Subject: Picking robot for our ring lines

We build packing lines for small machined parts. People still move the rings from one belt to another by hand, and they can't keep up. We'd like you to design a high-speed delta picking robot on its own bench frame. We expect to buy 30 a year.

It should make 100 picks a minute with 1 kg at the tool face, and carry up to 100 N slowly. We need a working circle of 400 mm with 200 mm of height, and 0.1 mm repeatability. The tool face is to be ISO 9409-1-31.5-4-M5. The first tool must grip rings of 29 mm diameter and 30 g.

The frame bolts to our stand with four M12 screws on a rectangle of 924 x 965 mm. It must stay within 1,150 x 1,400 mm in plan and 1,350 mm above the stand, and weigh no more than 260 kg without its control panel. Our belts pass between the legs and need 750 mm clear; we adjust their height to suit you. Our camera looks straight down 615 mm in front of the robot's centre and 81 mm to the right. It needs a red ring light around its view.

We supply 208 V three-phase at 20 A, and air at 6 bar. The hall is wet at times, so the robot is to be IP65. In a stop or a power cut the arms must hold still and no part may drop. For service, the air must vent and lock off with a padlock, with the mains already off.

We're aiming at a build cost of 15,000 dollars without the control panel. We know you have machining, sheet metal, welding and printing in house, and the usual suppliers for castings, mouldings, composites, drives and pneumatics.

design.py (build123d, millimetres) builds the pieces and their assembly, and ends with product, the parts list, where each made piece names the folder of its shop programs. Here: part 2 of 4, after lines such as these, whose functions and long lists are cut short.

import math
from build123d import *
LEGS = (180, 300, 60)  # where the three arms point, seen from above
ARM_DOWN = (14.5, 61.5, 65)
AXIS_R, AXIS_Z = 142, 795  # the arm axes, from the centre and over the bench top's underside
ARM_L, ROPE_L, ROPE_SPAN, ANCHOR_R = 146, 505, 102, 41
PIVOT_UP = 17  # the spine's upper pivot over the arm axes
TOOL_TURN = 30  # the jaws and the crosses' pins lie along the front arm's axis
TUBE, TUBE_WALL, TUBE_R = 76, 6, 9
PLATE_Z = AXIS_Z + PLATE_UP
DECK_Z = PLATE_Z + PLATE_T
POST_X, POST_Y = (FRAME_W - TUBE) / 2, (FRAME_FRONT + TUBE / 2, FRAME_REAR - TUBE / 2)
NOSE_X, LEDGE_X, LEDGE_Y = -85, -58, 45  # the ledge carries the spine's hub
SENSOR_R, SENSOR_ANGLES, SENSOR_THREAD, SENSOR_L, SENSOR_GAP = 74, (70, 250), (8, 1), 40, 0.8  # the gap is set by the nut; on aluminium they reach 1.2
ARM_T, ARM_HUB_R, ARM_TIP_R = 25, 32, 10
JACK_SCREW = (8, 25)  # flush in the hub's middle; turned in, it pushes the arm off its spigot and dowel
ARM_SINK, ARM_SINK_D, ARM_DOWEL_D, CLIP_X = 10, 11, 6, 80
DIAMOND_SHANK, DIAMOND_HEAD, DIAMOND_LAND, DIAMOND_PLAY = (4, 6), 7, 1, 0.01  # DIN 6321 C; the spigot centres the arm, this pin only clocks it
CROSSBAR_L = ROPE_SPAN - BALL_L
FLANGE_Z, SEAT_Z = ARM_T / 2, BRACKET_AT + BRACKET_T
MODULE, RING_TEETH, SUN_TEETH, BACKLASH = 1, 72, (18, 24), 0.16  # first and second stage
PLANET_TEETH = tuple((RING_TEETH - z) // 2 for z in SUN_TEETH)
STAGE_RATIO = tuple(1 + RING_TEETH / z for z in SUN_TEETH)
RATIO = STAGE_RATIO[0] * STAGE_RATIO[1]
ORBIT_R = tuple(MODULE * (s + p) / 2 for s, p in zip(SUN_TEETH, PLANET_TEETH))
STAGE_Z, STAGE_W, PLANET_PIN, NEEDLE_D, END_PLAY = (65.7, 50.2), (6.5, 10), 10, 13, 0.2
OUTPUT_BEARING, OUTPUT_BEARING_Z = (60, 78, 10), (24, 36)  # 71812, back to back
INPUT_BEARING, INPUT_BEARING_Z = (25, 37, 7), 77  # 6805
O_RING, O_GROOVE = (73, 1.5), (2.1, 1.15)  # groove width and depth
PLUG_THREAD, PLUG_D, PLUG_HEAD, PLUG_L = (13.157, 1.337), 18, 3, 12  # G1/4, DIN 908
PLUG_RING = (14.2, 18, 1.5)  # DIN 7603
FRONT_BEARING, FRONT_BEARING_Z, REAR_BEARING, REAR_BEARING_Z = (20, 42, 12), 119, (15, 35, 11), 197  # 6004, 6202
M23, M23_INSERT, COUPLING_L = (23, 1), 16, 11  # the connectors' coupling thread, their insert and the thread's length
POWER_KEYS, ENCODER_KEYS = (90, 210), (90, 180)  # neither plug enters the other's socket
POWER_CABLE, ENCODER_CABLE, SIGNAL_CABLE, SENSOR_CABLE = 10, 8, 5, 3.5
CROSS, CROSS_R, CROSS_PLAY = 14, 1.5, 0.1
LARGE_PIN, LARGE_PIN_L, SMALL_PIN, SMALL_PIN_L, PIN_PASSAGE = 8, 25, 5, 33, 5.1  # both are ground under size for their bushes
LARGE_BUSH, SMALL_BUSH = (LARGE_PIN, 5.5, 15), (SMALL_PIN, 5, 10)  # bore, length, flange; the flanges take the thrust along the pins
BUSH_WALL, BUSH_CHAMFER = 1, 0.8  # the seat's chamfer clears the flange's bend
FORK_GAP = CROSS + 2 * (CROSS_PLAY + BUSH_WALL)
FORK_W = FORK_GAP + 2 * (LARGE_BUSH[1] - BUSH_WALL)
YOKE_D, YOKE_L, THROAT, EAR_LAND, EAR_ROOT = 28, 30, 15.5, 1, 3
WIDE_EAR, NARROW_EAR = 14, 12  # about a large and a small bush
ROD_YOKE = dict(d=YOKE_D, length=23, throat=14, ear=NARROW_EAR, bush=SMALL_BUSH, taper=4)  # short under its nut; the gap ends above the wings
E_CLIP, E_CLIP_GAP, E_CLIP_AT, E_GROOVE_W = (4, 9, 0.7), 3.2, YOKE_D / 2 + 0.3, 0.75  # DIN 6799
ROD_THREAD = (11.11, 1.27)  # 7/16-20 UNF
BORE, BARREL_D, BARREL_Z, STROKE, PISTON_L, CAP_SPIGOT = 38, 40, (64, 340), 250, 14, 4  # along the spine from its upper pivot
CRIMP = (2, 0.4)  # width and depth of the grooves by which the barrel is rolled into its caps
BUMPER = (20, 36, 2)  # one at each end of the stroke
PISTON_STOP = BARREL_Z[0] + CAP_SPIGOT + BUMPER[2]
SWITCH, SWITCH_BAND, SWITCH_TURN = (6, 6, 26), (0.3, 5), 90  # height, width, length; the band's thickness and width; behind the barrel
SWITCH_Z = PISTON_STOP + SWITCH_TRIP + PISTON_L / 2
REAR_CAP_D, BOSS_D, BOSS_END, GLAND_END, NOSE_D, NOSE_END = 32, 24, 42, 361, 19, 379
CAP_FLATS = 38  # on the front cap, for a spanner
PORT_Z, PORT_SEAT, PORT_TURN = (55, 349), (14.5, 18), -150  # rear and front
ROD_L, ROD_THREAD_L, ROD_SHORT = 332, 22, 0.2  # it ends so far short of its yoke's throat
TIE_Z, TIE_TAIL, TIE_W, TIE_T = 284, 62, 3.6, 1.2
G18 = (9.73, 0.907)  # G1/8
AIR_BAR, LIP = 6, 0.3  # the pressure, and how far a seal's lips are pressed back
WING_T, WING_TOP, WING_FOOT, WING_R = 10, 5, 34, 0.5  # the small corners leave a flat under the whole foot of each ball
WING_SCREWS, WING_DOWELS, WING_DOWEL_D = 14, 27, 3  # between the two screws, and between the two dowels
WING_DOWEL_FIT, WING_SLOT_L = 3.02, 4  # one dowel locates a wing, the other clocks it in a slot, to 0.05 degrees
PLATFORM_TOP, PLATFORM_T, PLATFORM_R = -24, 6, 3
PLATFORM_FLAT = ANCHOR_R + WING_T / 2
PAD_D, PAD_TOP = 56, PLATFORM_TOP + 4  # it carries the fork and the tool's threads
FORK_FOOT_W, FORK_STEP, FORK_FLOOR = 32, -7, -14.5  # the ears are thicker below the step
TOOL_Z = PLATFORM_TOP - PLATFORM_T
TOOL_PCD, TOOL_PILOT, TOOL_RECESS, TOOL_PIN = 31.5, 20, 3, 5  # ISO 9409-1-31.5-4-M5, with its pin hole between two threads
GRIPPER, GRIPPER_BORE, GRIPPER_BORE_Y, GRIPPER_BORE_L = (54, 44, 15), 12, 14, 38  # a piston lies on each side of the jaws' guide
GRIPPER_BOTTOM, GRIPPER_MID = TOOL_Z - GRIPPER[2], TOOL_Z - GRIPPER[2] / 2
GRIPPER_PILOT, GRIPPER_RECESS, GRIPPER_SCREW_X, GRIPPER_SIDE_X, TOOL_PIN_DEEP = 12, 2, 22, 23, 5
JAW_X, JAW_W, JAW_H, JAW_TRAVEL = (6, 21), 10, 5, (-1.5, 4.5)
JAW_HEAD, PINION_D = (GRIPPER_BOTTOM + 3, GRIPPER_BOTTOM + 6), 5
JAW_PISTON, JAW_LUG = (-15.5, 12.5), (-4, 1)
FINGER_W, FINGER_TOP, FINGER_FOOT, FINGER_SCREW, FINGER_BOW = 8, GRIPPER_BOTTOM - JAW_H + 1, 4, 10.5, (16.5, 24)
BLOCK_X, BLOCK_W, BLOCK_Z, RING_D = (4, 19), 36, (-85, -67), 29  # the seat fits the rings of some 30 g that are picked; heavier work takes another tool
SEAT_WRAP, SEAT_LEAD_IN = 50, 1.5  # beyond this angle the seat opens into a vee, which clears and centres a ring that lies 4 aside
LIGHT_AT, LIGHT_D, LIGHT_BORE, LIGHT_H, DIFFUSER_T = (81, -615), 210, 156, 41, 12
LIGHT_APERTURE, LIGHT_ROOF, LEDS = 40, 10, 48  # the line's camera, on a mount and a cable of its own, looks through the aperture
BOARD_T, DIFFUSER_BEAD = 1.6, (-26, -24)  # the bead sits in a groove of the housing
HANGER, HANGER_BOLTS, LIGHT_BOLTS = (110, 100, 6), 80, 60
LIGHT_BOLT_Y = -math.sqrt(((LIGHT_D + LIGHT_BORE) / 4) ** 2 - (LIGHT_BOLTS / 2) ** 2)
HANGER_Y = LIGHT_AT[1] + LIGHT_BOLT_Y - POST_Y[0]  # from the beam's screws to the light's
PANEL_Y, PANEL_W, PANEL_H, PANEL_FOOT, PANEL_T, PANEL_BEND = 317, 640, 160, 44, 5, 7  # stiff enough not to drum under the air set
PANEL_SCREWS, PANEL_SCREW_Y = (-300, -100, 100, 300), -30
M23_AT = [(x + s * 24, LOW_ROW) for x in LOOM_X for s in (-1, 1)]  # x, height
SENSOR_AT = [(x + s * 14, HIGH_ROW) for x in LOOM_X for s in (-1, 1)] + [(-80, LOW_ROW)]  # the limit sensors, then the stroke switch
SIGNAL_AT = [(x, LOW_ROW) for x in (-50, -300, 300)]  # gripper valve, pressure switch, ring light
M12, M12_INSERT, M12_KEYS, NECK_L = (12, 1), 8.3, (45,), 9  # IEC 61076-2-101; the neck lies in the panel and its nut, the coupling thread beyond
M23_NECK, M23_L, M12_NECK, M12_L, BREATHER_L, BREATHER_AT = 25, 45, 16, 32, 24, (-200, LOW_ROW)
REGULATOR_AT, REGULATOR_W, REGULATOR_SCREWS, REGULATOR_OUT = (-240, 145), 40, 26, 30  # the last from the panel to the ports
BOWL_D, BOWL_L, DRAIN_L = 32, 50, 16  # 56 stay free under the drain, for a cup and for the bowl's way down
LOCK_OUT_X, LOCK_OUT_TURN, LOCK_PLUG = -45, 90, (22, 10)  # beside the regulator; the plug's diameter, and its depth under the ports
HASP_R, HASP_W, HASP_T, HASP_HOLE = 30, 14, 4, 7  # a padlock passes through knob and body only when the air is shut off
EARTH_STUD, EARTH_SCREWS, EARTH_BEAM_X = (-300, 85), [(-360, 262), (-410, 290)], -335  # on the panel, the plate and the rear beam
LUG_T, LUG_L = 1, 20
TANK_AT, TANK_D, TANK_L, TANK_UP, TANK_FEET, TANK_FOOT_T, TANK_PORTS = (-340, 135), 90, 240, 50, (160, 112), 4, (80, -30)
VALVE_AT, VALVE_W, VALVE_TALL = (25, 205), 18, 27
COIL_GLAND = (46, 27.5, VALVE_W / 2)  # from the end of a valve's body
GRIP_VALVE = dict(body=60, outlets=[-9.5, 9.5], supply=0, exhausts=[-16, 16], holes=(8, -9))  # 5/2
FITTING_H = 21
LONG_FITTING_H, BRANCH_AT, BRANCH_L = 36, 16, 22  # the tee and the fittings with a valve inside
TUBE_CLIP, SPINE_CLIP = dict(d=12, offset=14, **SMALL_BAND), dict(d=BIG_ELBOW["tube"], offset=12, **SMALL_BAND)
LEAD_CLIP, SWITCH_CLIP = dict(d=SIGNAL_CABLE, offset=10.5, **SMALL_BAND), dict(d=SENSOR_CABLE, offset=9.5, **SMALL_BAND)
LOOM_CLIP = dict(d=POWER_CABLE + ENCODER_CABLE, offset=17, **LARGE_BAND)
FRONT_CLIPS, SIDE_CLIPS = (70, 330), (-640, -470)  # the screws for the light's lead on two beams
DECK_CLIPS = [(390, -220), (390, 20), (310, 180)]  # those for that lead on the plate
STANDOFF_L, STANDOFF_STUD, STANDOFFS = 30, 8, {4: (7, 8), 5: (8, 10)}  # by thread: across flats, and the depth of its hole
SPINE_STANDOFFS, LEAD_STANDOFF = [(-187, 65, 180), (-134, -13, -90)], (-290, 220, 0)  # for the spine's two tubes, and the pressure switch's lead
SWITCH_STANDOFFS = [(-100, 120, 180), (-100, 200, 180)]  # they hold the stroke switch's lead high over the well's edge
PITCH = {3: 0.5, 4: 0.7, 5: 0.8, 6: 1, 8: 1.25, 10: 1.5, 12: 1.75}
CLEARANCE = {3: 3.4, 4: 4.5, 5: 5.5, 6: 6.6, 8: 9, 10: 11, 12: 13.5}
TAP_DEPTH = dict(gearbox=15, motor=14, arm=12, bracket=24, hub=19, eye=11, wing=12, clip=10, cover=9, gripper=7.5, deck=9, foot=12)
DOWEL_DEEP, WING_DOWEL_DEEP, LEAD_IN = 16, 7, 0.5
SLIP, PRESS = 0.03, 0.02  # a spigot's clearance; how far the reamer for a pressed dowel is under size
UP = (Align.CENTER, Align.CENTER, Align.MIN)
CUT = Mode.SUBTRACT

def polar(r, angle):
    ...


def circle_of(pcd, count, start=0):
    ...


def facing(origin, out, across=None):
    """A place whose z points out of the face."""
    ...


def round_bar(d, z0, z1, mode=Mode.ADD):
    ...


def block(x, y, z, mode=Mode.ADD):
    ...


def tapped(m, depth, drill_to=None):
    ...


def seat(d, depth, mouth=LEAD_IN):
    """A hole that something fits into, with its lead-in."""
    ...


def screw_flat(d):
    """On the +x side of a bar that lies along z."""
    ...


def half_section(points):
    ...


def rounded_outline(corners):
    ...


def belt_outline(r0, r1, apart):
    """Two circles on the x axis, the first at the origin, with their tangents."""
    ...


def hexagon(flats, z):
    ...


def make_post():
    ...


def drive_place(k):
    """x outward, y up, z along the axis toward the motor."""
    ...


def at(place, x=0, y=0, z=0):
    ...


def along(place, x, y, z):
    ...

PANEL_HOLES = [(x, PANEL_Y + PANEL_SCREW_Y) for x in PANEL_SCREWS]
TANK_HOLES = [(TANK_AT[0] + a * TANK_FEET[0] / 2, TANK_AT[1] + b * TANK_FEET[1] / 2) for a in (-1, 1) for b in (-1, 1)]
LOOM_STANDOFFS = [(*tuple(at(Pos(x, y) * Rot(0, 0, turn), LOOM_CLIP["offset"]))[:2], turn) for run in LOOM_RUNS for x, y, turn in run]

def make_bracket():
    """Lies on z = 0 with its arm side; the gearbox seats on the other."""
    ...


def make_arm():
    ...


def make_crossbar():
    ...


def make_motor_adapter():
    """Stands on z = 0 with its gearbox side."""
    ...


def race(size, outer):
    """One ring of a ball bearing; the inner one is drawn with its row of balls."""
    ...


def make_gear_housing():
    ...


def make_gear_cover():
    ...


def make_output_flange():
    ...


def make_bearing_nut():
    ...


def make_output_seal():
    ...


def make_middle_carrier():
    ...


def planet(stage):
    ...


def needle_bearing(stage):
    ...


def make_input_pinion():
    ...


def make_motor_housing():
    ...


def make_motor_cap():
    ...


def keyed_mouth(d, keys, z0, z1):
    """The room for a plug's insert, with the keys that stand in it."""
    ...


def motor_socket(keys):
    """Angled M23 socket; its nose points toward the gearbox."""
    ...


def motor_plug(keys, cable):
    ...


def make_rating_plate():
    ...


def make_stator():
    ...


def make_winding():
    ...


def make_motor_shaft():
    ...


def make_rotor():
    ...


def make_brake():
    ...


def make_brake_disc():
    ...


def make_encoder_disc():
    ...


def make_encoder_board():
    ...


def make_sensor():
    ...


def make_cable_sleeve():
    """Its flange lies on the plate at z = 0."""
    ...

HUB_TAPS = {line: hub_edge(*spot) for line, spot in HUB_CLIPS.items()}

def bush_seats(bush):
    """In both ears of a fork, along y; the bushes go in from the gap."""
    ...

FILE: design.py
def make_cross():
    """The small pin lies along x, the large one along y."""
    with BuildPart() as cross:
        Box(CROSS, CROSS, CROSS)
        fillet(cross.edges().filter_by(Axis.Z), CROSS_R)
        for turn, pin in ((0, SMALL_PIN), (90, LARGE_PIN)):
            with Locations(*[Rot(0, 0, turn) * facing((s * CROSS / 2, 0, 0), (s, 0, 0)) for s in (-1, 1)]):
                seat(pin, CROSS / 2)
    return cross.part


def make_large_pin():
    """The small pin crosses it along x; a set screw in its end locks the two in the cross."""
    with BuildPart() as pin:
        round_bar(LARGE_PIN - SLIP, -LARGE_PIN_L / 2, LARGE_PIN_L / 2)
        chamfer(pin.edges().filter_by(GeomType.CIRCLE), LEAD_IN)
        round_bar(4, 0, LARGE_PIN_L / 2, CUT)
        with Locations(Rot(0, 90, 0)):
            round_bar(PIN_PASSAGE, -LARGE_PIN, LARGE_PIN, CUT)
    return pin.part


def make_small_pin():
    with BuildPart() as pin:
        round_bar(SMALL_PIN - SLIP, -SMALL_PIN_L / 2, SMALL_PIN_L / 2)
        chamfer(pin.edges().filter_by(GeomType.CIRCLE), LEAD_IN)
        for s in (-1, 1):
            round_bar(SMALL_PIN, s * E_CLIP_AT, s * (E_CLIP_AT + E_GROOVE_W), CUT)
            round_bar(E_CLIP[0], s * E_CLIP_AT, s * (E_CLIP_AT + E_GROOVE_W))
        screw_flat(SMALL_PIN)
    return pin.part


def flanged_bush(bore, length, flange):
    """Its flange stands on z = 0."""
    with BuildPart() as bush:
        round_bar(bore + 2 * BUSH_WALL, BUSH_WALL - length, 0)
        chamfer(bush.edges().group_by(Axis.Z)[0], 0.25)
        round_bar(flange, 0, BUSH_WALL)
        with Locations((0, 0, BUSH_WALL)):
            seat(bore, length)
    return bush.part


# ================================================================ spine: the bought cylinder, z down from the upper pivot
PORTS = [facing((x, 0, z), (1, 0, 0), (0, 0, 1)) for x, z in zip(PORT_SEAT, PORT_Z)]


def cut_port(i):
    with Locations(PORTS[i]):
        round_bar(16, 0, 5, CUT)
        round_bar(G18[0], 0, -8, CUT)
        round_bar(6, 0, -PORT_SEAT[i], CUT)


def bumper_foot(mode=Mode.ADD):
    """The dovetail by which a bumper, lying on z = 0, is buttoned into its cap."""
    r = (BUMPER[0] + BUMPER[1]) / 4
    with BuildPart(mode=Mode.PRIVATE) as foot:
        revolve(half_section([(r - 1.5, 0), (r - 2.5, -2), (r + 2.5, -2), (r + 1.5, 0)]), Axis.Z)
    add(foot.part, mode=mode)


BUMPER_PLACES = [Pos(0, 0, BARREL_Z[0] + CAP_SPIGOT), facing((0, 0, BARREL_Z[1] - CAP_SPIGOT), (0, 0, -1))]


def make_bumper():
    with BuildPart() as bumper:
        round_bar(BUMPER[1], 0, BUMPER[2])
        round_bar(BUMPER[0], 0, BUMPER[2], CUT)
        bumper_foot()
    return bumper.part


def make_rear_cap():
    with BuildPart() as cap:
        round_bar(BARREL_D, BARREL_Z[0] - 2.5, BARREL_Z[0])
        chamfer(cap.edges().group_by(Axis.Z)[0], 2)
        round_bar(REAR_CAP_D, BOSS_END, BARREL_Z[0])
        chamfer(cap.edges().group_by(Axis.Z)[0], 2)
        round_bar(BOSS_D, YOKE_L, BOSS_END)
        round_bar(ROD_THREAD[0], THROAT + 0.5, YOKE_L)
        round_bar(BORE, BARREL_Z[0], BARREL_Z[0] + CAP_SPIGOT)
        round_bar(10, PORT_Z[0] - 4, BARREL_Z[0] + CAP_SPIGOT, CUT)
        cut_port(0)
        with Locations(BUMPER_PLACES[0]):
            bumper_foot(CUT)
    return cap.part


def make_barrel():
    with BuildPart() as barrel:
        round_bar(BARREL_D, *BARREL_Z)
        for z in (BARREL_Z[0] + CAP_SPIGOT - CRIMP[0], BARREL_Z[1] - CAP_SPIGOT):
            round_bar(BARREL_D, z, z + CRIMP[0], CUT)
            round_bar(BARREL_D - 2 * CRIMP[1], z, z + CRIMP[0])
        round_bar(BORE, *BARREL_Z, CUT)
    return barrel.part


def make_front_cap():
    with BuildPart() as cap:
        round_bar(BARREL_D, BARREL_Z[1], GLAND_END)
        chamfer(cap.edges().group_by(Axis.Z)[-1], 2)
        for s in (-1, 1):
            block((-BARREL_D, BARREL_D), (s * CAP_FLATS / 2, s * BARREL_D), (BARREL_Z[1] + 2, GLAND_END), CUT)
        round_bar(NOSE_D, GLAND_END + 2.5, NOSE_END)  # the nose's thread, behind its relief
        chamfer(cap.edges().group_by(Axis.Z)[-1], 1)
        round_bar(NOSE_D - 2, GLAND_END, NOSE_END)
        round_bar(NOSE_D + 6, GLAND_END, GLAND_END + 1)  # pilot
        round_bar(BORE, BARREL_Z[1] - CAP_SPIGOT, BARREL_Z[1])
        round_bar(ROD_THREAD[0] + 1, BARREL_Z[1], NOSE_END, CUT)
        round_bar(17, BARREL_Z[1] - CAP_SPIGOT, PORT_Z[1] + 4, CUT)
        round_bar(17, GLAND_END - 6, GLAND_END - 1.5, CUT)
        round_bar(14, GLAND_END, NOSE_END - 2, CUT)
        cut_port(1)
        with Locations(BUMPER_PLACES[1]):
            bumper_foot(CUT)
    return cap.part


def make_rod_bush():
    with BuildPart() as bush:
        round_bar(14, GLAND_END, NOSE_END - 2)
        round_bar(ROD_THREAD[0] + 0.06, GLAND_END, NOSE_END, CUT)
    return bush.part


def cup_seal(inside, outside, z0, z1):
    """A U-cup that is open toward z1."""
    a, b, web = inside / 2, outside / 2, z0 + (z1 - z0) * 0.4
    with BuildPart() as seal:
        revolve(half_section([(a, z0), (b, z0), (b + LIP, z1), (b - 0.9, z1), ((a + b) / 2, web), (a + 0.9, z1), (a - LIP, z1)]), Axis.Z)
    return seal.part


def make_rod_seal():
    return cup_seal(ROD_THREAD[0], 17, GLAND_END - 1.5, GLAND_END - 5.5)


def make_piston_seal():
    return cup_seal(BORE - 8, BORE, 0, 4)


def make_piston():
    with BuildPart() as piston:
        round_bar(BORE - 0.1, 0, PISTON_L)
        for z in (1.5, PISTON_L - 6):
            round_bar(BORE, z, z + 4.5, CUT)
            round_bar(BORE - 8, z, z + 4.5)
        round_bar(ROD_THREAD[0], 0, PISTON_L, CUT)
    return piston.part


def make_piston_rod():
    with BuildPart() as rod:
        round_bar(ROD_THREAD[0], 0, ROD_L)
        chamfer(rod.edges().group_by(Axis.Z)[-1], 0.8)
    return rod.part


def switch_band(t):
    """Of thickness t, round the barrel and over the back of the stroke switch."""
    barrel, saddle = BARREL_D / 2, SWITCH[1] / 2
    apart = barrel + SWITCH[0] - saddle - SWITCH_BAND[0]
    with BuildPart() as band:
        extrude(belt_outline(barrel + t, saddle + t, apart), SWITCH_BAND[1] / 2, both=True)
        extrude(belt_outline(barrel, saddle, apart), SWITCH_BAND[1] / 2, both=True, mode=CUT)
    return band.part


def make_stroke_switch():
    """Lies on the barrel's +x side, about z = 0; its lead leaves toward -z."""
    (height, width, length), r, groove = SWITCH, BARREL_D / 2, switch_band(SWITCH[0])
    with BuildPart() as switch:
        block((r, r + height), (-width / 2, width / 2), (-length / 2, length / 2))
        fillet(switch.edges().filter_by(Axis.Z).group_by(Axis.X)[-1], 1)
        add(groove, mode=CUT)
        with Locations((r + height / 2, 0)):
            round_bar(SENSOR_CABLE, -length / 2, 6 - length / 2, CUT)
    return switch.part


def elbow(tube, thread, screw, hexagon_flats, body, height, reach):
    with BuildPart() as fitting:
        extrude(hexagon(hexagon_flats, 0), 4.5)
        round_bar(thread, -screw, 0)
        round_bar(body - 1, 4.5, height)
        with Locations(facing((0, 0, height), (1, 0, 0))):
            round_bar(body, -body / 2, reach - 2.5)
        fillet(fitting.faces().filter_by(Axis.X).sort_by(Axis.X)[0].edges(), body / 4)
        with Locations(facing((0, 0, height), (1, 0, 0))):
            round_bar(tube + 3, 0, reach)
            round_bar(tube + 0.2, 5, reach, CUT)
            round_bar(thread / 2, -thread / 4, reach, CUT)
        round_bar(thread / 2, -screw, height, CUT)
    return fitting.part


def cable_tie(across, wide, tail=0):
    """Drawn closed round a bundle that runs along z."""
    with BuildPart() as tie:
        with BuildSketch():
            for grow, mode in ((2 * TIE_T, Mode.ADD), (0, CUT)):
                if wide > across:
                    SlotOverall(wide + grow, across + grow, mode=mode)
                else:
                    Circle((across + grow) / 2, mode=mode)
        extrude(amount=TIE_W / 2, both=True)
        block((wide / 2 + 0.3, wide / 2 + 5), (-3, 3), (-3, 3))
        if tail:
            block((wide / 2 + 1, wide / 2 + tail), (-TIE_T / 2, TIE_T / 2), (-TIE_W / 2, TIE_W / 2))
    return tie.part


def make_lead_tie():
    """Drawn closed round the barrel and the stroke switch's lead, which lies on its +x side."""
    barrel, lead = BARREL_D / 2, SENSOR_CABLE / 2
    with BuildPart() as tie:
        extrude(belt_outline(barrel + TIE_T, lead + TIE_T, barrel + lead), TIE_W / 2, both=True)
        extrude(belt_outline(barrel, lead, barrel + lead), TIE_W / 2, both=True, mode=CUT)
        with Locations(Rot(0, 0, 50)):
            block((barrel + 0.3, barrel + 5), (-3, 3), (-3, 3))
    return tie.part


def p_clip(d, offset, t, w, hole):
    """What it holds runs along y; the screw stands at +x."""
    r = d / 2
    with BuildPart() as clip:
        with BuildSketch(Plane.XZ):
            with Locations((0, r + t)):
                Circle(r + t)
            Rectangle(offset + w / 2, 2 * t, align=(Align.MIN, Align.MIN))
            with Locations((0, r + t)):
                Circle(r, mode=CUT)
        extrude(amount=w / 2, both=True)
        with Locations((offset, 0)):
            round_bar(hole, 0, 2 * t, CUT)
    return clip.part


def standoff(m):
    (flats, depth), undercut = STANDOFFS[m], 1.5 * PITCH[m]
    with BuildPart() as post:
        round_bar(1.18 * flats, 0, STANDOFF_L)
        chamfer(post.edges().filter_by(GeomType.CIRCLE), 0.08 * flats)  # turned ends, which cut the hexagon's corners
        with BuildSketch():
            RegularPolygon(flats / 2, 6, major_radius=False, rotation=30)
        extrude(amount=STANDOFF_L, mode=Mode.INTERSECT)
        round_bar(m, STANDOFF_L - depth, STANDOFF_L, CUT)
        round_bar(m - 1.3 * PITCH[m], -undercut, 0)
        round_bar(m, -STANDOFF_STUD, -undercut)
        chamfer(post.edges().group_by(Axis.Z)[0], 0.6 * PITCH[m])
    return post.part


# ================================================================ platform and gripper
WING_TURNS = [a - TOOL_TURN for a in LEGS]
TOOL_HOLES = circle_of(TOOL_PCD, 4, 45)
WING_SCREW_HOLES = [tuple(at(Rot(0, 0, a), ANCHOR_R, s * WING_SCREWS / 2))[:2] for a in WING_TURNS for s in (-1, 1)]
WING_DOWEL_HOLES, WING_DOWEL_SLOTS = ([tuple(at(Rot(0, 0, a), ANCHOR_R, s * WING_DOWELS / 2))[:2] for a in WING_TURNS] for s in (-1, 1))
TOOL_PIN_HOLE, GRIPPER_HOLES = (TOOL_PCD / 2, 0), [(s * GRIPPER_SCREW_X, 0) for s in (-1, 1)]


def platform_outline():
    with BuildSketch() as outline:
        RegularPolygon(PLATFORM_FLAT, 6, major_radius=False, rotation=WING_TURNS[0] + 30)
        fillet(outline.vertices(), PLATFORM_R)
    return outline.sketch


def wing_slot(k, z=0, grow=0):
    with BuildSketch(Plane.XY.offset(z)) as slot:
        with Locations(WING_DOWEL_SLOTS[k]):
            SlotOverall(WING_SLOT_L + 2 * grow, WING_DOWEL_FIT + 2 * grow, rotation=WING_TURNS[k] + 90)
    return slot.sketch


def make_platform():
    with BuildPart() as platform:
        with BuildSketch(Plane.XY.offset(TOOL_Z)):
            add(platform_outline())
        extrude(amount=PLATFORM_T)
        round_bar(PAD_D, PLATFORM_TOP, PAD_TOP)
        block((-WIDE_EAR / 2, WIDE_EAR / 2), (-FORK_FOOT_W / 2, FORK_FOOT_W / 2), (PAD_TOP, FORK_STEP))
        with BuildSketch(Plane.XZ) as fork:  # of the lower universal joint
            with Locations((0, FORK_STEP)):
                Rectangle(WIDE_EAR, WIDE_EAR / 2 - FORK_STEP, align=(Align.CENTER, Align.MIN))
            fillet(fork.vertices().group_by(Axis.Y)[-1], WIDE_EAR / 2 - EAR_LAND)
        extrude(amount=FORK_W / 2, both=True)
        block((-WIDE_EAR, WIDE_EAR), (-FORK_GAP / 2, FORK_GAP / 2), (FORK_FLOOR, WIDE_EAR), CUT)
        bush_seats(LARGE_BUSH)
        with Locations(facing((0, 0, TOOL_Z), (0, 0, -1))):
            seat(TOOL_PILOT, TOOL_RECESS)
        with Locations(facing((*TOOL_PIN_HOLE, TOOL_Z), (0, 0, -1))):
            seat(TOOL_PIN, PAD_TOP - TOOL_Z)
        with Locations(*[(x, y, PLATFORM_TOP) for x, y in WING_DOWEL_HOLES]):
            seat(WING_DOWEL_FIT, PLATFORM_T)
        for k in range(3):
            extrude(wing_slot(k, TOOL_Z), PLATFORM_T, mode=CUT)
            extrude(wing_slot(k, PLATFORM_TOP, LEAD_IN), -LEAD_IN, taper=45, mode=CUT)
        for d, holes in ((5, TOOL_HOLES), (CLEARANCE[4], WING_SCREW_HOLES + GRIPPER_HOLES)):
            with Locations(*holes):
                round_bar(d, TOOL_Z, PAD_TOP, CUT)
    return platform.part


def wing_outline():
    half = CROSSBAR_L / 2
    return rounded_outline([(half, WING_TOP, WING_R), (-half, WING_TOP, WING_R), (-half, -WING_TOP, 1), (-WING_FOOT / 2, PLATFORM_TOP, 0),
                            (WING_FOOT / 2, PLATFORM_TOP, 0), (half, -WING_TOP, 1)])


def make_wing():
    """x runs through its two eyes, y is up."""
    with BuildPart() as wing:
        extrude(wing_outline(), WING_T / 2, both=True)
        with Locations(*[facing((s * CROSSBAR_L / 2, 0, 0), (s, 0, 0)) for s in (-1, 1)]):
            tapped(4, TAP_DEPTH["eye"])
        with Locations(*[facing((s * WING_SCREWS / 2, PLATFORM_TOP, 0), (0, -1, 0)) for s in (-1, 1)]):
            tapped(4, TAP_DEPTH["wing"])
        with Locations(*[facing((s * WING_DOWELS / 2, PLATFORM_TOP, 0), (0, -1, 0)) for s in (-1, 1)]):
            seat(WING_DOWEL_D - PRESS, WING_DOWEL_DEEP)
    return wing.part


TOOL_SPIGOTS = ((TOOL_PILOT - SLIP, TOOL_RECESS - 0.2), (GRIPPER_PILOT - SLIP, GRIPPER_RECESS - 0.2))  # diameter and height, above and below


def make_tool_adapter():
    """Centres the gripper in the tool face's recess, and stands on it at z = 0."""
    (upper, up), (lower, down) = TOOL_SPIGOTS
    with BuildPart() as adapter:
        round_bar(upper, 0, up)
        round_bar(lower, -down, 0)
        chamfer(adapter.edges().group_by(Axis.Z)[0] + adapter.edges().group_by(Axis.Z)[-1], LEAD_IN)
    return adapter.part


GRIPPER_PORTS = [facing((GRIPPER[0] / 2, GRIPPER_BORE_Y, GRIPPER_MID), (1, 0, 0), (0, 1, 0)),
                 facing((-GRIPPER_SIDE_X, GRIPPER[1] / 2, GRIPPER_MID), (0, 1, 0), (1, 0, 0))]  # to close and to open
GRIPPER_AXIS = facing((0, GRIPPER_BORE_Y, GRIPPER_MID), (1, 0, 0))  # of the first jaw's piston


def make_gripper_body():
    outer, inner, half = JAW_X[1] + JAW_TRAVEL[1], JAW_X[0] + JAW_TRAVEL[0], GRIPPER[0] / 2
    chamber = JAW_HEAD[0] - 0.05, JAW_HEAD[1] + 0.05
    with BuildPart() as body:
        with BuildSketch(Plane.XY.offset(GRIPPER_BOTTOM)):
            RectangleRounded(*GRIPPER[:2], 1.5)
        extrude(amount=GRIPPER[2])
        with PolarLocations(0, 2):
            block((inner, outer), (-JAW_W / 2 - 0.05, JAW_W / 2 + 0.05), (GRIPPER_BOTTOM, JAW_HEAD[0]), CUT)
            block([x + travel + s * 0.2 for x, travel, s in zip(JAW_LUG, JAW_TRAVEL, (-1, 1))], (0, GRIPPER_BORE_Y), chamber, CUT)
            with Locations(GRIPPER_AXIS):
                round_bar(GRIPPER_BORE, -GRIPPER_BORE_L / 2, GRIPPER_BORE_L / 2, CUT)
                round_bar(GRIPPER_BORE, -half, 0.5 - half, CUT)  # the end plugs lie a little deep
                round_bar(GRIPPER_BORE, half - 0.5, half, CUT)
        with Locations(*[facing((s * GRIPPER_SIDE_X, -GRIPPER[1] / 2, GRIPPER_MID), (0, -1, 0)) for s in (-1, 1)]):
            round_bar(3, 0, -1, CUT)  # the pins that hold the plugs
        with Locations(GRIPPER_PORTS[0]):
            round_bar(GRIPPER_BORE, 0, -0.5)
        with Locations(*GRIPPER_PORTS):
            round_bar(5, 0, -5.5, CUT)
            round_bar(2.5, 0, GRIPPER_BORE_Y - GRIPPER[1] / 2 - 1, CUT)
        with Locations(GRIPPER_AXIS):  # the galleries that lead on to the other bore are left out
            round_bar(2.5, -GRIPPER_SIDE_X, 0, CUT)
        block((-outer, outer), (-7.05, 7.05), chamber, CUT)
        round_bar(3.05, GRIPPER_BOTTOM + 0.9, JAW_HEAD[0], CUT)
        with Locations((0, 0, TOOL_Z)):
            seat(GRIPPER_PILOT, GRIPPER_RECESS)
            with Locations(TOOL_PIN_HOLE):
                seat(TOOL_PIN - PRESS, TOOL_PIN_DEEP)
            with Locations(*GRIPPER_HOLES):
                round_bar(4, 0, -TAP_DEPTH["gripper"], CUT)
    return body.part


def make_jaw_pinion():
    with BuildPart() as pinion:
        round_bar(PINION_D, *JAW_HEAD)
        round_bar(3, GRIPPER_BOTTOM + 1, JAW_HEAD[0])
    return pinion.part


def make_jaw():
    with BuildPart() as jaw:
        block(JAW_X, (-JAW_W / 2, JAW_W / 2), (GRIPPER_BOTTOM - JAW_H, JAW_HEAD[0]))
        block(JAW_X, (-7, 7), JAW_HEAD)
        block((-JAW_TRAVEL[1] - 1, JAW_X[0]), (PINION_D / 2 + 0.05, 7), JAW_HEAD)  # the rack that keeps the two jaws in step
        block((JAW_X[0], JAW_X[0] + 3), (-7, -PINION_D / 2), JAW_HEAD, CUT)  # room for the other jaw's rack
        block(JAW_LUG, (7, GRIPPER_BORE_Y), JAW_HEAD)
        with Locations(GRIPPER_AXIS):  # its piston, without the seals
            round_bar(GRIPPER_BORE - 0.1, *JAW_PISTON)
        block(JAW_X, (-FINGER_W / 2 - 0.03, FINGER_W / 2 + 0.03), (GRIPPER_BOTTOM - JAW_H, FINGER_TOP), CUT)
        with Locations((FINGER_SCREW, 0)):
            round_bar(4, FINGER_TOP, FINGER_TOP + 8, CUT)
    return jaw.part


def finger_outline():
    """The foot, the bowed neck and the block, in x and z."""
    under, (bottom, top), (inside, outside) = FINGER_TOP - FINGER_FOOT, BLOCK_Z, FINGER_BOW
    r = (under - top) / 2
    with BuildSketch() as outline:
        with BuildLine():
            Polyline((inside - r, under), (JAW_X[0], under), (JAW_X[0], FINGER_TOP), (outside, FINGER_TOP), (outside, under))
            TangentArc((outside, under), (BLOCK_X[1], top), tangent=(0, -1))
            Polyline((BLOCK_X[1], top), (BLOCK_X[1], bottom), (BLOCK_X[0], bottom), (BLOCK_X[0], top), (inside - r, top))
            ThreePointArc((inside - r, top), (inside, top + r), (inside - r, under))
        make_face()
        fillet(outline.vertices().sort_by_distance((BLOCK_X[1], top, 0))[0], r)
    return outline.sketch


SEAT_TANGENT = polar(RING_D / 2, SEAT_WRAP)
SEAT_MOUTH = (0, RING_D / 2 / math.sin(math.radians(SEAT_WRAP)))


def finger_seat(z, grow=0):
    """The room between the two fingers, seen from above: an arc on the ring that runs out along its tangents."""
    k = 1 + 2 * grow / RING_D
    (x, y), mouth = (k * v for v in SEAT_TANGENT), k * SEAT_MOUTH[1]
    with BuildSketch(Plane.XY.offset(z)) as outline:
        with BuildLine():
            ThreePointArc((x, -y), (k * RING_D / 2, 0), (x, y))
            Polyline((x, y), (0, mouth), (0, -mouth), (x, -y))
        make_face()
    return outline.sketch


def make_finger():
    with BuildPart() as finger:
        with BuildSketch(Plane.XZ):
            add(finger_outline())
        extrude(amount=BLOCK_W / 2, both=True)
        for s in (-1, 1):
            block((0, BLOCK_W), (s * FINGER_W / 2, s * BLOCK_W), (BLOCK_Z[1], FINGER_TOP), CUT)
        extrude(finger_seat(BLOCK_Z[0]), FINGER_TOP - FINGER_FOOT - BLOCK_Z[0], dir=(0, 0, 1), mode=CUT)
        loft([finger_seat(BLOCK_Z[0], SEAT_LEAD_IN), finger_seat(BLOCK_Z[0] + SEAT_LEAD_IN)], mode=CUT)
        with Locations((FINGER_SCREW, 0)):
            round_bar(CLEARANCE[4], BLOCK_Z[1], FINGER_TOP, CUT)
    return finger.part


# ================================================================ ring light
def make_light_housing():
    """Hangs from z = 0."""
    with BuildPart() as housing:
        round_bar(LIGHT_D, DIFFUSER_T - LIGHT_H, 0)
        round_bar(LIGHT_D - 6, DIFFUSER_T - LIGHT_H, -LIGHT_ROOF, CUT)
        round_bar(LIGHT_D - 4, *DIFFUSER_BEAD, CUT)
        round_bar(LIGHT_BORE + 6, DIFFUSER_T - LIGHT_H, 0)
        round_bar(LIGHT_BORE, -LIGHT_H, -3, CUT)
        round_bar(LIGHT_APERTURE, -LIGHT_H, 0, CUT)
        with Locations(facing((-LIGHT_D / 2, 0, -16), (-1, 0, 0))):
            round_bar(12, -2, 14)
        with Locations(*[(s * LIGHT_BOLTS / 2, LIGHT_BOLT_Y) for s in (-1, 1)]):
            round_bar(6, 0, -9, CUT)
    return housing.part


def make_light_board():
    with BuildPart() as board:
        round_bar(LIGHT_D - 6.4, -LIGHT_ROOF, -LIGHT_ROOF - BOARD_T)
        round_bar(LIGHT_BORE + 8, 0, -LIGHT_H, CUT)
        with PolarLocations((LIGHT_D + LIGHT_BORE) / 4, LEDS):
            block((-2.5, 2.5), (-2.5, 2.5), (-LIGHT_ROOF, -LIGHT_ROOF - 3.2))
    return board.part


def make_light_diffuser():
    with BuildPart() as diffuser:
        round_bar(LIGHT_D, -LIGHT_H, DIFFUSER_T - LIGHT_H)
        round_bar(LIGHT_D - 6, -LIGHT_H, -LIGHT_ROOF - BOARD_T)  # its skirt holds the board
        round_bar(LIGHT_D - 4, *DIFFUSER_BEAD)
        round_bar(LIGHT_D - 10, DIFFUSER_T - LIGHT_H, 0, CUT)
        round_bar(LIGHT_BORE, -LIGHT_H, 0, CUT)
        fillet(diffuser.edges().group_by(Axis.Z)[0], DIFFUSER_T - 3)
    return diffuser.part


HANGER_HOLES = [(s * apart / 2, y) for apart, y in ((HANGER_BOLTS, 0), (LIGHT_BOLTS, HANGER_Y)) for s in (-1, 1)]


def make_light_hanger():
    with BuildPart() as hanger:
        with BuildSketch():
            with Locations((0, HANGER_Y / 2)):
                RectangleRounded(*HANGER[:2], 8)
            with Locations(*HANGER_HOLES):
                Circle(CLEARANCE[6] / 2, mode=CUT)
        extrude(amount=HANGER[2])
    return hanger.part

# ================================================================ on the plate
REGULATOR_HOLES = [(REGULATOR_AT[0] + x + s * REGULATOR_SCREWS / 2, REGULATOR_AT[1]) for x in (0, LOCK_OUT_X) for s in (-1, 1)]
M12_AT = SENSOR_AT + SIGNAL_AT
PANEL_CUTOUTS = [(M23_NECK + 0.3, p) for p in M23_AT] + [(M12_NECK + 0.3, p) for p in M12_AT + [BREATHER_AT]] + [(CLEARANCE[6], EARTH_STUD)]


def make_connector_panel():
    """Its upright's outer face is y = 0."""
    with BuildPart() as panel:
        with BuildSketch(Plane.YZ):
            add(rounded_outline([(0, 0, PANEL_BEND + PANEL_T), (0, PANEL_H, 0), (-PANEL_T, PANEL_H, 0), (-PANEL_T, PANEL_T, PANEL_BEND),
                                 (-PANEL_FOOT, PANEL_T, 0), (-PANEL_FOOT, 0, 0)]))
        extrude(amount=PANEL_W / 2, both=True)
        for d, (x, z) in PANEL_CUTOUTS + [(CLEARANCE[4], p) for p in REGULATOR_HOLES]:
            with Locations(facing((x, 0, z), (0, 1, 0))):
                round_bar(d, 0, -PANEL_T, CUT)
        with Locations(*[(x, PANEL_SCREW_Y) for x in PANEL_SCREWS]):
            round_bar(CLEARANCE[6], 0, PANEL_T, CUT)
    return panel.part


def receptacle(neck, nose, insert, keys, length, cable):
    """Rear-mounted on the panel at z = 0: outside a neck for its nut and a keyed nose for the plug's coupling, inside a back shell with its gland."""
    end = NECK_L + COUPLING_L
    with BuildPart() as socket:
        extrude(hexagon(neck + 4, -4), 4)
        round_bar(neck, 0, NECK_L)
        round_bar(nose, NECK_L, end)
        chamfer(socket.edges().group_by(Axis.Z)[-1], LEAD_IN)
        round_bar(neck - 2, -length + 8, 0)
        extrude(hexagon(cable + 6, -length), 8)
        keyed_mouth(insert, keys, end - 8, end)
        round_bar(cable, -length, -length + 12, CUT)  # its seal is drawn tight on the cable
    return socket.part


def make_earth_lug():
    """The wire leaves along x."""
    with BuildPart() as lug:
        round_bar(12, 0, LUG_T)
        block((0, LUG_L - 8), (-2.5, 2.5), (0, LUG_T))
        with Locations(facing((LUG_L, 0, 3), (1, 0, 0))):
            round_bar(5.8, 0, -10)
            round_bar(4, 0, -8, CUT)
        round_bar(6.4, 0, LUG_T, CUT)
    return lug.part


def make_breather():
    with BuildPart() as breather:
        extrude(hexagon(M12_NECK + 4, -4), 4)
        round_bar(M12_NECK, 0, 12)
        round_bar(12, 12, 26)
        round_bar(14, -BREATHER_L, 0)
        round_bar(8.2, -BREATHER_L, -6, CUT)
        round_bar(6, -6, 23, CUT)
    return breather.part


MODULE_TAPS = [facing((s * REGULATOR_SCREWS / 2, REGULATOR_OUT, 0), (0, 1, 0)) for s in (-1, 1)]
MODULE_IN, MODULE_OUT = (facing((s * REGULATOR_W / 2, 0, 0), (s, 0, 0), (0, -1, 0)) for s in (-1, 1))
MODULE_EXHAUST = facing((0, 0, -REGULATOR_W / 2), (0, 0, -1))


def air_module():
    """The body that regulator and lock-out valve have alike: the air runs along x, and a foot reaches to the panel at +y."""
    half = REGULATOR_W / 2
    with BuildPart() as body:
        Box(REGULATOR_W, REGULATOR_W, REGULATOR_W)
        fillet(body.edges().filter_by(Axis.Z), 2)
        block((2 - half, half - 2), (half, REGULATOR_OUT), (-10, 10))
        with Locations(*MODULE_TAPS):
            round_bar(4, 0, -9, CUT)
        with Locations(MODULE_OUT):
            round_bar(6, 0, -REGULATOR_W, CUT)
    return body.part


def make_regulator():
    half, body = REGULATOR_W / 2, air_module()
    bottom = -half - BOWL_L
    with BuildPart() as regulator:
        add(body)
        round_bar(BOWL_D, bottom, -half)
        round_bar(11, bottom - DRAIN_L / 2, bottom)  # the drain cock, and its stem for a hose
        round_bar(6, bottom - DRAIN_L, bottom)
        round_bar(28, half, half + 34)  # knob
        with Locations(facing((0, -half, 0), (0, -1, 0))):  # gauge
            round_bar(14, 0, 6)
            round_bar(40, 6, 24)
        with Locations(MODULE_IN):  # the coupling to the lock-out valve
            round_bar(30, 0, -LOCK_OUT_X - REGULATOR_W)
            round_bar(6, 0, -LOCK_OUT_X, CUT)
        with Locations(MODULE_OUT):
            round_bar(G18[0], 0, -8, CUT)
    return regulator.part


def hasp(z, turn):
    with BuildSketch(Plane.XY.offset(z)) as outline:
        with PolarLocations(HASP_R / 2, 1, turn):
            SlotCenterToCenter(HASP_R, HASP_W)
        with Locations(polar(HASP_R, turn)):
            Circle(HASP_HOLE / 2, mode=CUT)
    return outline.sketch


def make_lock_out_valve():
    half, (plug, depth), body = REGULATOR_W / 2, LOCK_PLUG, air_module()
    with BuildPart() as valve:
        add(body)
        extrude(hasp(half - HASP_T, 180 + LOCK_OUT_TURN), HASP_T)
        round_bar(plug + 0.06, -depth, half, CUT)
        round_bar(plug - 3, -depth - 2, 0, CUT)
        with Locations(MODULE_IN, MODULE_EXHAUST):
            round_bar(G18[0], 0, -8, CUT)
    return valve.part


def make_lock_out_knob():
    """Drawn open. Turned, its plug shuts the inlet and lets the outlet down to the exhaust; its seals and detent are left out"""
    top, (plug, depth), vent = REGULATOR_W / 2 + 0.2, LOCK_PLUG, 6.5
    with BuildPart() as knob:
        round_bar(REGULATOR_W - 4, top, top + HASP_T)
        extrude(hasp(top, 180), HASP_T)
        with BuildSketch(Plane.XY.offset(top + HASP_T)):
            SlotOverall(REGULATOR_W - 6, 10)
        extrude(amount=18)
        fillet(knob.edges().group_by(Axis.Z)[-1], 2)
        round_bar(plug, -depth, top)
        with Locations(MODULE_OUT):
            round_bar(6, 0, -REGULATOR_W, CUT)
        with Locations(facing((0, 0, 0), (0, -1, 0))):
            round_bar(5, vent - 2.5, plug, CUT)
        with Locations((0, -vent)):
            round_bar(4.5, -depth, 0, CUT)
    return knob.part


TANK_MOUTHS = [facing((TANK_L / 2 + 6, 0, TANK_UP), (1, 0, 0))] + [Pos(x, 0, TANK_UP + TANK_D / 2 + 6) for x in TANK_PORTS]


def make_air_tank():
    with BuildPart() as tank:
        with Locations(facing((0, 0, TANK_UP), (1, 0, 0))):
            round_bar(TANK_D, -TANK_L / 2, TANK_L / 2)
        fillet(tank.edges().filter_by(GeomType.CIRCLE), 25)
        for x in (-TANK_FEET[0] / 2, TANK_FEET[0] / 2):
            block((x - 12, x + 12), (-TANK_FEET[1] / 2 - 10, TANK_FEET[1] / 2 + 10), (0, TANK_FOOT_T))
            block((x - 2, x + 2), (-25, 25), (0, TANK_UP))
            with Locations((x, -TANK_FEET[1] / 2), (x, TANK_FEET[1] / 2)):
                round_bar(CLEARANCE[6], 0, TANK_FOOT_T, CUT)
        with Locations(*TANK_MOUTHS):
            round_bar(20, 0, -10)
            round_bar(G18[0], 0, -12, CUT)
        with BuildPart(mode=CUT) as room:
            with Locations(facing((0, 0, TANK_UP), (1, 0, 0))):
                round_bar(TANK_D - 5, -TANK_L / 2 + 2.5, TANK_L / 2 - 2.5)
            fillet(room.edges().filter_by(GeomType.CIRCLE), 22.5)
    return tank.part


def make_pressure_switch():
    with BuildPart() as switch:
        round_bar(G18[0], -6, 0)
        extrude(hexagon(19, 0), 10)
        round_bar(22, 10, 42)
        extrude(hexagon(SIGNAL_CABLE + 6, 42), 10)
        round_bar(SIGNAL_CABLE, 44, 52, CUT)  # the gland, drawn tight on its lead
    return switch.part


def valve_port(x, side):
    return facing((x, side * VALVE_TALL / 2, VALVE_W / 2), (0, side, 0), (1, 0, 0)) * Rot(0, 0, 30)


def valve_ports(valve):
    return [valve_port(x, 1) for x in valve["outlets"]] + [valve_port(x, -1) for x in [valve["supply"]] + valve["exhausts"]]


def valve_body(valve):
    with BuildPart() as body:
        Box(valve["body"], VALVE_TALL, VALVE_W, align=UP)
        fillet(body.edges().filter_by(Axis.X), 1)
        with Locations(*[(s * valve["holes"][0], valve["holes"][1]) for s in (-1, 1)]):
            round_bar(3.3, 0, VALVE_W, CUT)
        with Locations(*valve_ports(valve)):
            round_bar(G18[0], 0, -8, CUT)
        with Locations((valve["body"] / 2, 0, 0)):  # pilot block, coil and plug
            block((0, 12), (-13, 13), (0.3, VALVE_W - 0.3))
            block((12, 38), (-13.5, 38.5), (0.3, VALVE_W - 0.3))
            with Locations(facing(COIL_GLAND, (1, 0, 0))):
                round_bar(13, 0, -10)
                round_bar(5.2, 0, -8, CUT)
    return body.part


def fitting(tube):
    with BuildPart() as body:
        round_bar(G18[0], -6, 0)
        extrude(hexagon(14, 0), 5)
        round_bar(tube + 5.8, 5, FITTING_H - 2.5)
        round_bar(tube + 4, 5, FITTING_H)
        round_bar(tube + 0.2, 3, FITTING_H, CUT)
        round_bar(tube - 2, -6, 3, CUT)
    return body.part


BRANCH = facing((0, 0, BRANCH_AT), (1, 0, 0))


def long_fitting(branch=False, screw=False):
    """For 8 mm tube: a tee, or with a valve inside that isn't drawn; a screw sets the soft start."""
    with BuildPart() as body:
        round_bar(G18[0], -6, 0)
        extrude(hexagon(14, 0), 5)
        round_bar(13.8, 5, LONG_FITTING_H - 2.5)
        round_bar(12, 5, LONG_FITTING_H)
        with Locations(BRANCH):
            if screw:
                round_bar(7, 0, 12)
                block((-4, 4), (-0.4, 0.4), (11, 12), CUT)
            if branch:
                round_bar(13, 0, BRANCH_L - 2.5)
                round_bar(12, 0, BRANCH_L)
                round_bar(8.2, 7, BRANCH_L, CUT)
                round_bar(6, 0, 7, CUT)
        round_bar(8.2, LONG_FITTING_H - 15, LONG_FITTING_H, CUT)
        round_bar(6, -6, LONG_FITTING_H, CUT)
    return body.part


def make_silencer():
    with BuildPart() as silencer:
        round_bar(G18[0], -6, 0)
        extrude(hexagon(12, 0), 4)
        with Locations((0, 0, 4)):
            Cone(5.5, 4, 12, align=UP)
        round_bar(5, -6, 12, CUT)
    return silencer.part


# ================================================================ standard parts
def cap_screw(m, length):
    head = {3: 5.5, 4: 7, 5: 8.5, 6: 10, 8: 13, 10: 16, 12: 18}[m]
    with BuildPart() as screw:
        round_bar(head, 0, m)
        chamfer(screw.edges().group_by(Axis.Z)[-1], m / 10)
        round_bar(m, -length, 0)
        chamfer(screw.edges().group_by(Axis.Z)[0], min(0.12 * m, 0.6))
        extrude(hexagon({3: 2.5, 4: 3, 5: 4, 6: 5, 8: 6, 10: 8, 12: 10}[m], m), -0.55 * m, mode=CUT)
    return screw.part


def button_screw(m, length):
    r, h = 0.95 * m, 0.55 * m
    with BuildPart() as screw:
        with BuildSketch(Plane.XZ):
            with BuildLine():
                Polyline((0.4 * m, h), (0, h), (0, -length), (0.38 * m, -length), (m / 2, 0.12 * m - length), (m / 2, 0), (r, 0), (r, 0.15 * h))
                ThreePointArc((r, 0.15 * h), (0.72 * m, 0.66 * h), (0.4 * m, h))
            make_face()
        revolve(axis=Axis.Z)
        extrude(hexagon({4: 2.5, 5: 3}[m], h), -0.6 * h, mode=CUT)
    return screw.part


def set_screw(m, length):
    with BuildPart() as screw:
        round_bar(m, -length, 0)
        chamfer(screw.edges().group_by(Axis.Z)[0], min(0.12 * m, 0.6))
        extrude(hexagon(m / 2, 0), -m / 2, mode=CUT)
    return screw.part


def make_e_clip():
    """Open toward +x."""
    groove, outside, thickness = E_CLIP
    with BuildPart() as clip:
        round_bar(outside, 0, thickness)
        round_bar(groove, 0, thickness, CUT)
        block((0, outside), (-E_CLIP_GAP / 2, E_CLIP_GAP / 2), (0, thickness), CUT)
    return clip.part


def make_yoke_bolt():
    with BuildPart() as bolt:
        extrude(hexagon(15.9, 0), 7)
        round_bar(ROD_THREAD[0], -25.4, 0)
        chamfer(bolt.edges().group_by(Axis.Z)[0], 0.8)
    return bolt.part


def make_screw_plug():
    with BuildPart() as plug:
        round_bar(PLUG_D, 0, PLUG_HEAD)
        chamfer(plug.edges().group_by(Axis.Z)[-1], 0.5)
        round_bar(PLUG_THREAD[0], -PLUG_L, 0)
        extrude(hexagon(6, PLUG_HEAD), -7, mode=CUT)
    return plug.part


def nut(d, flats, height):
    with BuildPart() as part:
        extrude(hexagon(flats, 0), height)
        revolve(half_section([(d / 2, 0), (flats / 2, 0), (0.6 * flats, 0.06 * flats), (0.6 * flats, height - 0.06 * flats), (flats / 2, height),
                              (d / 2, height)]), Axis.Z, mode=Mode.INTERSECT)
    return part.part


def washer(bore, outside, thickness):
    with BuildPart() as part:
        round_bar(outside, 0, thickness)
        round_bar(bore, 0, thickness, CUT)
    return part.part


def dowel(d, length):
    with BuildPart() as pin:
        round_bar(d, 0, length)
        chamfer(pin.edges().filter_by(GeomType.CIRCLE), d / 10)
    return pin.part


def make_diamond_pin():
    """Its head stands on z = 0 and bears only on two lands, at +y and -y; it is pressed in with these across the line to the spigot."""
    r, half, flank = (ARM_DOWEL_D - DIAMOND_PLAY) / 2, DIAMOND_LAND / 2, math.tan(math.radians(35))
    tip = math.sqrt(r**2 - half**2) + half / flank
    with BuildPart() as pin:
        round_bar(2 * r, 0, DIAMOND_HEAD)
        chamfer(pin.edges().group_by(Axis.Z)[-1], LEAD_IN)
        with BuildSketch():
            Polygon((tip * flank, 0), (0, tip), (-tip * flank, 0), (0, -tip), align=None)
        extrude(amount=DIAMOND_HEAD, mode=Mode.INTERSECT)
        round_bar(DIAMOND_SHANK[0], -DIAMOND_SHANK[1], 0)
        chamfer(pin.edges().group_by(Axis.Z)[0], LEAD_IN)
    return pin.part


def make_o_ring():
    with BuildPart() as ring:
        Torus(sum(O_RING) / 2, O_RING[1] / 2)
    return ring.part


DRIVE = [drive_place(k) for k in range(3)]
ARM = [place * Rot(0, 0, -down) for place, down in zip(DRIVE, ARM_DOWN)]
MIDDLE = [place * Rot(0, 0, -down * STAGE_RATIO[1]) for place, down in zip(DRIVE, ARM_DOWN)]
ROTOR = [place * Rot(0, 0, -down * RATIO) for place, down in zip(DRIVE, ARM_DOWN)]
PLANETS = [[carrier[k] * Rot(0, 0, 120 * i) * Pos(ORBIT_R[stage], 0, STAGE_Z[stage]) * Rot(0, 0, ARM_DOWN[k] * turns * RING_TEETH / PLANET_TEETH[stage])
            for k in range(3) for i in range(3)] for stage, (carrier, turns) in enumerate(((MIDDLE, STAGE_RATIO[1]), (ARM, 1)))]


def platform_centre():
    """Where the three pairs of ropes meet: one rope's length under three points."""
    a, b, c = (at(ARM[k], ARM_L) - Vector(*polar(ANCHOR_R, LEGS[k])) for k in range(3))
    u, v = b - a, c - a
    normal = u.cross(v)
    to_centre = (normal.cross(u) * v.dot(v) + v.cross(normal) * u.dot(u)) / (2 * normal.dot(normal))
    return a + to_centre - normal.normalized() * math.copysign(math.sqrt(ROPE_L**2 - to_centre.dot(to_centre)), normal.Z)


PLATFORM = Pos(platform_centre()) * Rot(0, 0, TOOL_TURN)
WING = [Pos(PLATFORM.position) * Rot(0, 0, a) * Pos(ANCHOR_R, 0, 0) * Rot(0, 0, -90) * Rot(90, 0, 0) for a in LEGS]
ROPE_ENDS = [(at(ARM[k], ARM_L, 0, s * ROPE_SPAN / 2), at(WING[k], s * ROPE_SPAN / 2), along(DRIVE[k], 0, 0, s)) for k in range(3)
             for s in (-1, 1)]  # top, bottom, outward


def eye_place(end, other, out):
    run = (other - end).normalized()
    return facing(end, out - run * out.dot(run), run)


EYES = [eye_place(a, b, out) for top, bottom, out in ROPE_ENDS for a, b in ((top, bottom), (bottom, top))]
BALLS = [facing(end, out) for top, bottom, out in ROPE_ENDS for end in (top, bottom)]

TOP_FORK = Pos(0, 0, AXIS_Z + PIVOT_UP) * Rot(0, 0, TOOL_TURN)
FORKS = [TOP_FORK, PLATFORM]
SPINE_RUN = (TOP_FORK.inverse() * PLATFORM).position
SPINE_L = SPINE_RUN.length
SPINE_TILT, SPINE_LEAN = math.degrees(math.atan2(-SPINE_RUN.X, -SPINE_RUN.Z)), math.degrees(math.asin(SPINE_RUN.Y / SPINE_L))
CROSSES = [fork * Rot(0, SPINE_TILT, 0) for fork in FORKS]
SPINE = CROSSES[0] * Rot(SPINE_LEAN, 0, 0) * Rot(180, 0, 0)
CYLINDER = SPINE * Rot(0, 0, PORT_TURN)
YOKES = [SPINE * Rot(0, 0, 90), CROSSES[1] * Rot(SPINE_LEAN, 0, 0) * Rot(0, 0, 90)]
LARGE_PINS = [p * facing((0, 0, 0), (0, 1, 0), (1, 0, 0)) for p in CROSSES]
SMALL_PINS = [p * facing((0, 0, 0), (1, 0, 0), (0, 1, 0)) for p in CROSSES]
E_CLIPS = [p * facing((0, 0, s * E_CLIP_AT), (0, 0, s), (1, 0, 0)) for p in SMALL_PINS for s in (-1, 1)]
PISTON_Z = SPINE_L - ROD_YOKE["throat"] - ROD_SHORT - ROD_L
SPINE_IN = PISTON_Z - PISTON_STOP  # how far the rod can still go in
STROKE_SWITCH = CYLINDER * Pos(0, 0, SWITCH_Z) * Rot(0, 0, SWITCH_TURN)
PISTON = CYLINDER * Pos(0, 0, PISTON_Z)
SPINE_ELBOWS = [CYLINDER * PORTS[0], CYLINDER * PORTS[1] * Rot(0, 0, 105)]
JAWS = [PLATFORM, PLATFORM * Rot(0, 0, 180)]
GRIPPER_ELBOWS = [PLATFORM * p for p in GRIPPER_PORTS]
HUB = Pos(0, 0, AXIS_Z + LEDGE_Y)

BEAM_Z = PLATE_Z - TUBE / 2
HANGER_PLACE = Pos(LIGHT_AT[0], POST_Y[0], PLATE_Z - TUBE - HANGER[2])
LIGHT = Pos(*LIGHT_AT, HANGER_PLACE.position.Z)
PANEL = Pos(0, PANEL_Y, DECK_Z)
M23_PLACES, SENSOR_PLACES, SIGNAL_PLACES, (BREATHER,) = ([PANEL * facing((x, -PANEL_T, z), (0, 1, 0), (1, 0, 0)) for x, z in row]
                                                         for row in (M23_AT, SENSOR_AT, SIGNAL_AT, [BREATHER_AT]))
REGULATOR = PANEL * Pos(REGULATOR_AT[0], -PANEL_T - REGULATOR_OUT, REGULATOR_AT[1])
LOCK_OUT = REGULATOR * Pos(LOCK_OUT_X, 0, 0)
TANK = Pos(*TANK_AT, DECK_Z)
PANEL_SEATS, TANK_SEATS = ([Pos(*p, DECK_Z + t) for p in holes] for holes, t in ((PANEL_HOLES, PANEL_T), (TANK_HOLES, TANK_FOOT_T)))
LUGS = [PANEL * facing((EARTH_STUD[0], -PANEL_T, EARTH_STUD[1]), (0, -1, 0), (-1, 0, 0)),
        *[Pos(*p, DECK_Z) * Rot(0, 0, 90) for p in EARTH_SCREWS], Pos(EARTH_BEAM_X, POST_Y[1], PLATE_Z) * Rot(0, 0, 180)]
VALVE = Pos(*VALVE_AT, DECK_Z) * Rot(0, 0, 180)
COIL = VALVE * Pos(GRIP_VALVE["body"] / 2, 0, 0)
VALVE_A, VALVE_B, VALVE_IN, *VALVE_EXHAUSTS = (VALVE * p for p in valve_ports(GRIP_VALVE))
TANK_OUT, TANK_IN, TANK_SWITCH = (TANK * p for p in TANK_MOUTHS)
TANK_ELBOW = facing(TANK_OUT.position, (1, 0, 0), (0, -1, 0))
AIR_IN, AIR_OUT = LOCK_OUT * MODULE_IN, REGULATOR * MODULE_OUT
SILENCERS = [LOCK_OUT * MODULE_EXHAUST, *VALVE_EXHAUSTS]
SENSOR_Z = FLANGE_Z + SENSOR_GAP


def on_deck(x, y, turn=0, up=0):
    return Pos(x, y, DECK_Z + up) * Rot(0, 0, turn)


def clip_place(seat, clip, layer=0):
    """Of a clip whose screw stands at seat; a second one lies on the first and points the other way."""
    return seat * Rot(0, 0, 180 * layer) * Pos(-clip["offset"], 0, 2 * clip["t"] * layer)


def screw_place(seat, clip, layers=1):
    return seat * Pos(0, 0, 2 * clip["t"] * layers)


# Where the clips' screws stand, in the order in which each line passes them.
HUB_SEATS = {line: HUB * place * Rot(0, 0, 180) for line, place in HUB_TAPS.items()}
TUBE_SEATS = [HUB_SEATS["gripper"], ARM[2] * facing((CLIP_X, 0, -ARM_T / 2), (0, 0, -1), (0, -1, 0))]
SPINE_SEATS = [*[on_deck(*p, STANDOFF_L) for p in SPINE_STANDOFFS], HUB_SEATS["spine"]]
SWITCH_SEATS = [HUB_SEATS["switch"], *[on_deck(*p, STANDOFF_L) for p in SWITCH_STANDOFFS]]
LOOM_SEATS = [on_deck(*p, STANDOFF_L) for p in LOOM_STANDOFFS]
LIGHT_SEATS = [*[Pos(x, POST_Y[0], PLATE_Z) * Rot(0, 0, -90) for x in FRONT_CLIPS], *[Pos(POST_X, y, PLATE_Z) for y in SIDE_CLIPS],
               *[on_deck(*p) for p in DECK_CLIPS]]
LEAD_SEATS = [*LIGHT_SEATS, on_deck(*LEAD_STANDOFF, STANDOFF_L)]

# The gripper's two tubes hang from the rear arm's tip, tied together in three places.
LOOP = [Vector(x, y, AXIS_Z - drop) for x, y, drop in ((93, 188, 177), (54, 175, 204), (3, 150, 216), (-46, 118, 253), (-64, 98, 299), (-84, 80, 348),
                                                       (-116, 64, 405), (-146, 52, 447), (-172, 38, 488))]
LOOP_PLACES = [facing(p, run := LOOP[min(i + 1, len(LOOP) - 1)] - LOOP[max(i - 1, 0)], run.cross(Vector(0, 1, 0))) for i, p in enumerate(LOOP)]
LOOP_TIES = [LOOP_PLACES[i] for i in (2, 5, 8)]

if __name__ == "__main__":
    post, bracket, arm, crossbar, adapter = make_post(), make_bracket(), make_arm(), make_crossbar(), make_motor_adapter()
    housing, cover, flange, bearing_nut, seal = make_gear_housing(), make_gear_cover(), make_output_flange(), make_bearing_nut(), make_output_seal()
    carrier, pinion, planets, needles = make_middle_carrier(), make_input_pinion(), [planet(s) for s in (0, 1)], [needle_bearing(s) for s in (0, 1)]
    output_rings, input_rings, front_rings, rear_rings = ([race(size, outer) for outer in (False, True)]
                                                          for size in (OUTPUT_BEARING, INPUT_BEARING, FRONT_BEARING, REAR_BEARING))
    motor, cap, rating_plate = make_motor_housing(), make_motor_cap(), make_rating_plate()
    connectors = (POWER_KEYS, POWER_CABLE), (ENCODER_KEYS, ENCODER_CABLE)
    sockets, plugs = [motor_socket(keys) for keys, size in connectors], [motor_plug(keys, size) for keys, size in connectors]
    stator, winding, shaft, rotor, brake, brake_disc = make_stator(), make_winding(), make_motor_shaft(), make_rotor(), make_brake(), make_brake_disc()
    encoder_disc, encoder_board, sensor = make_encoder_disc(), make_encoder_board(), make_sensor()
    sleeve, screw_plug, o_ring, plug_ring = make_cable_sleeve(), make_screw_plug(), make_o_ring(), washer(*PLUG_RING)
    tube_clip, spine_clip, lead_clip, switch_clip, loom_clip = (p_clip(**size) for size in (TUBE_CLIP, SPINE_CLIP, LEAD_CLIP, SWITCH_CLIP, LOOM_CLIP))
    standoffs, jack_screw = {m: standoff(m) for m in STANDOFFS}, set_screw(*JACK_SCREW)
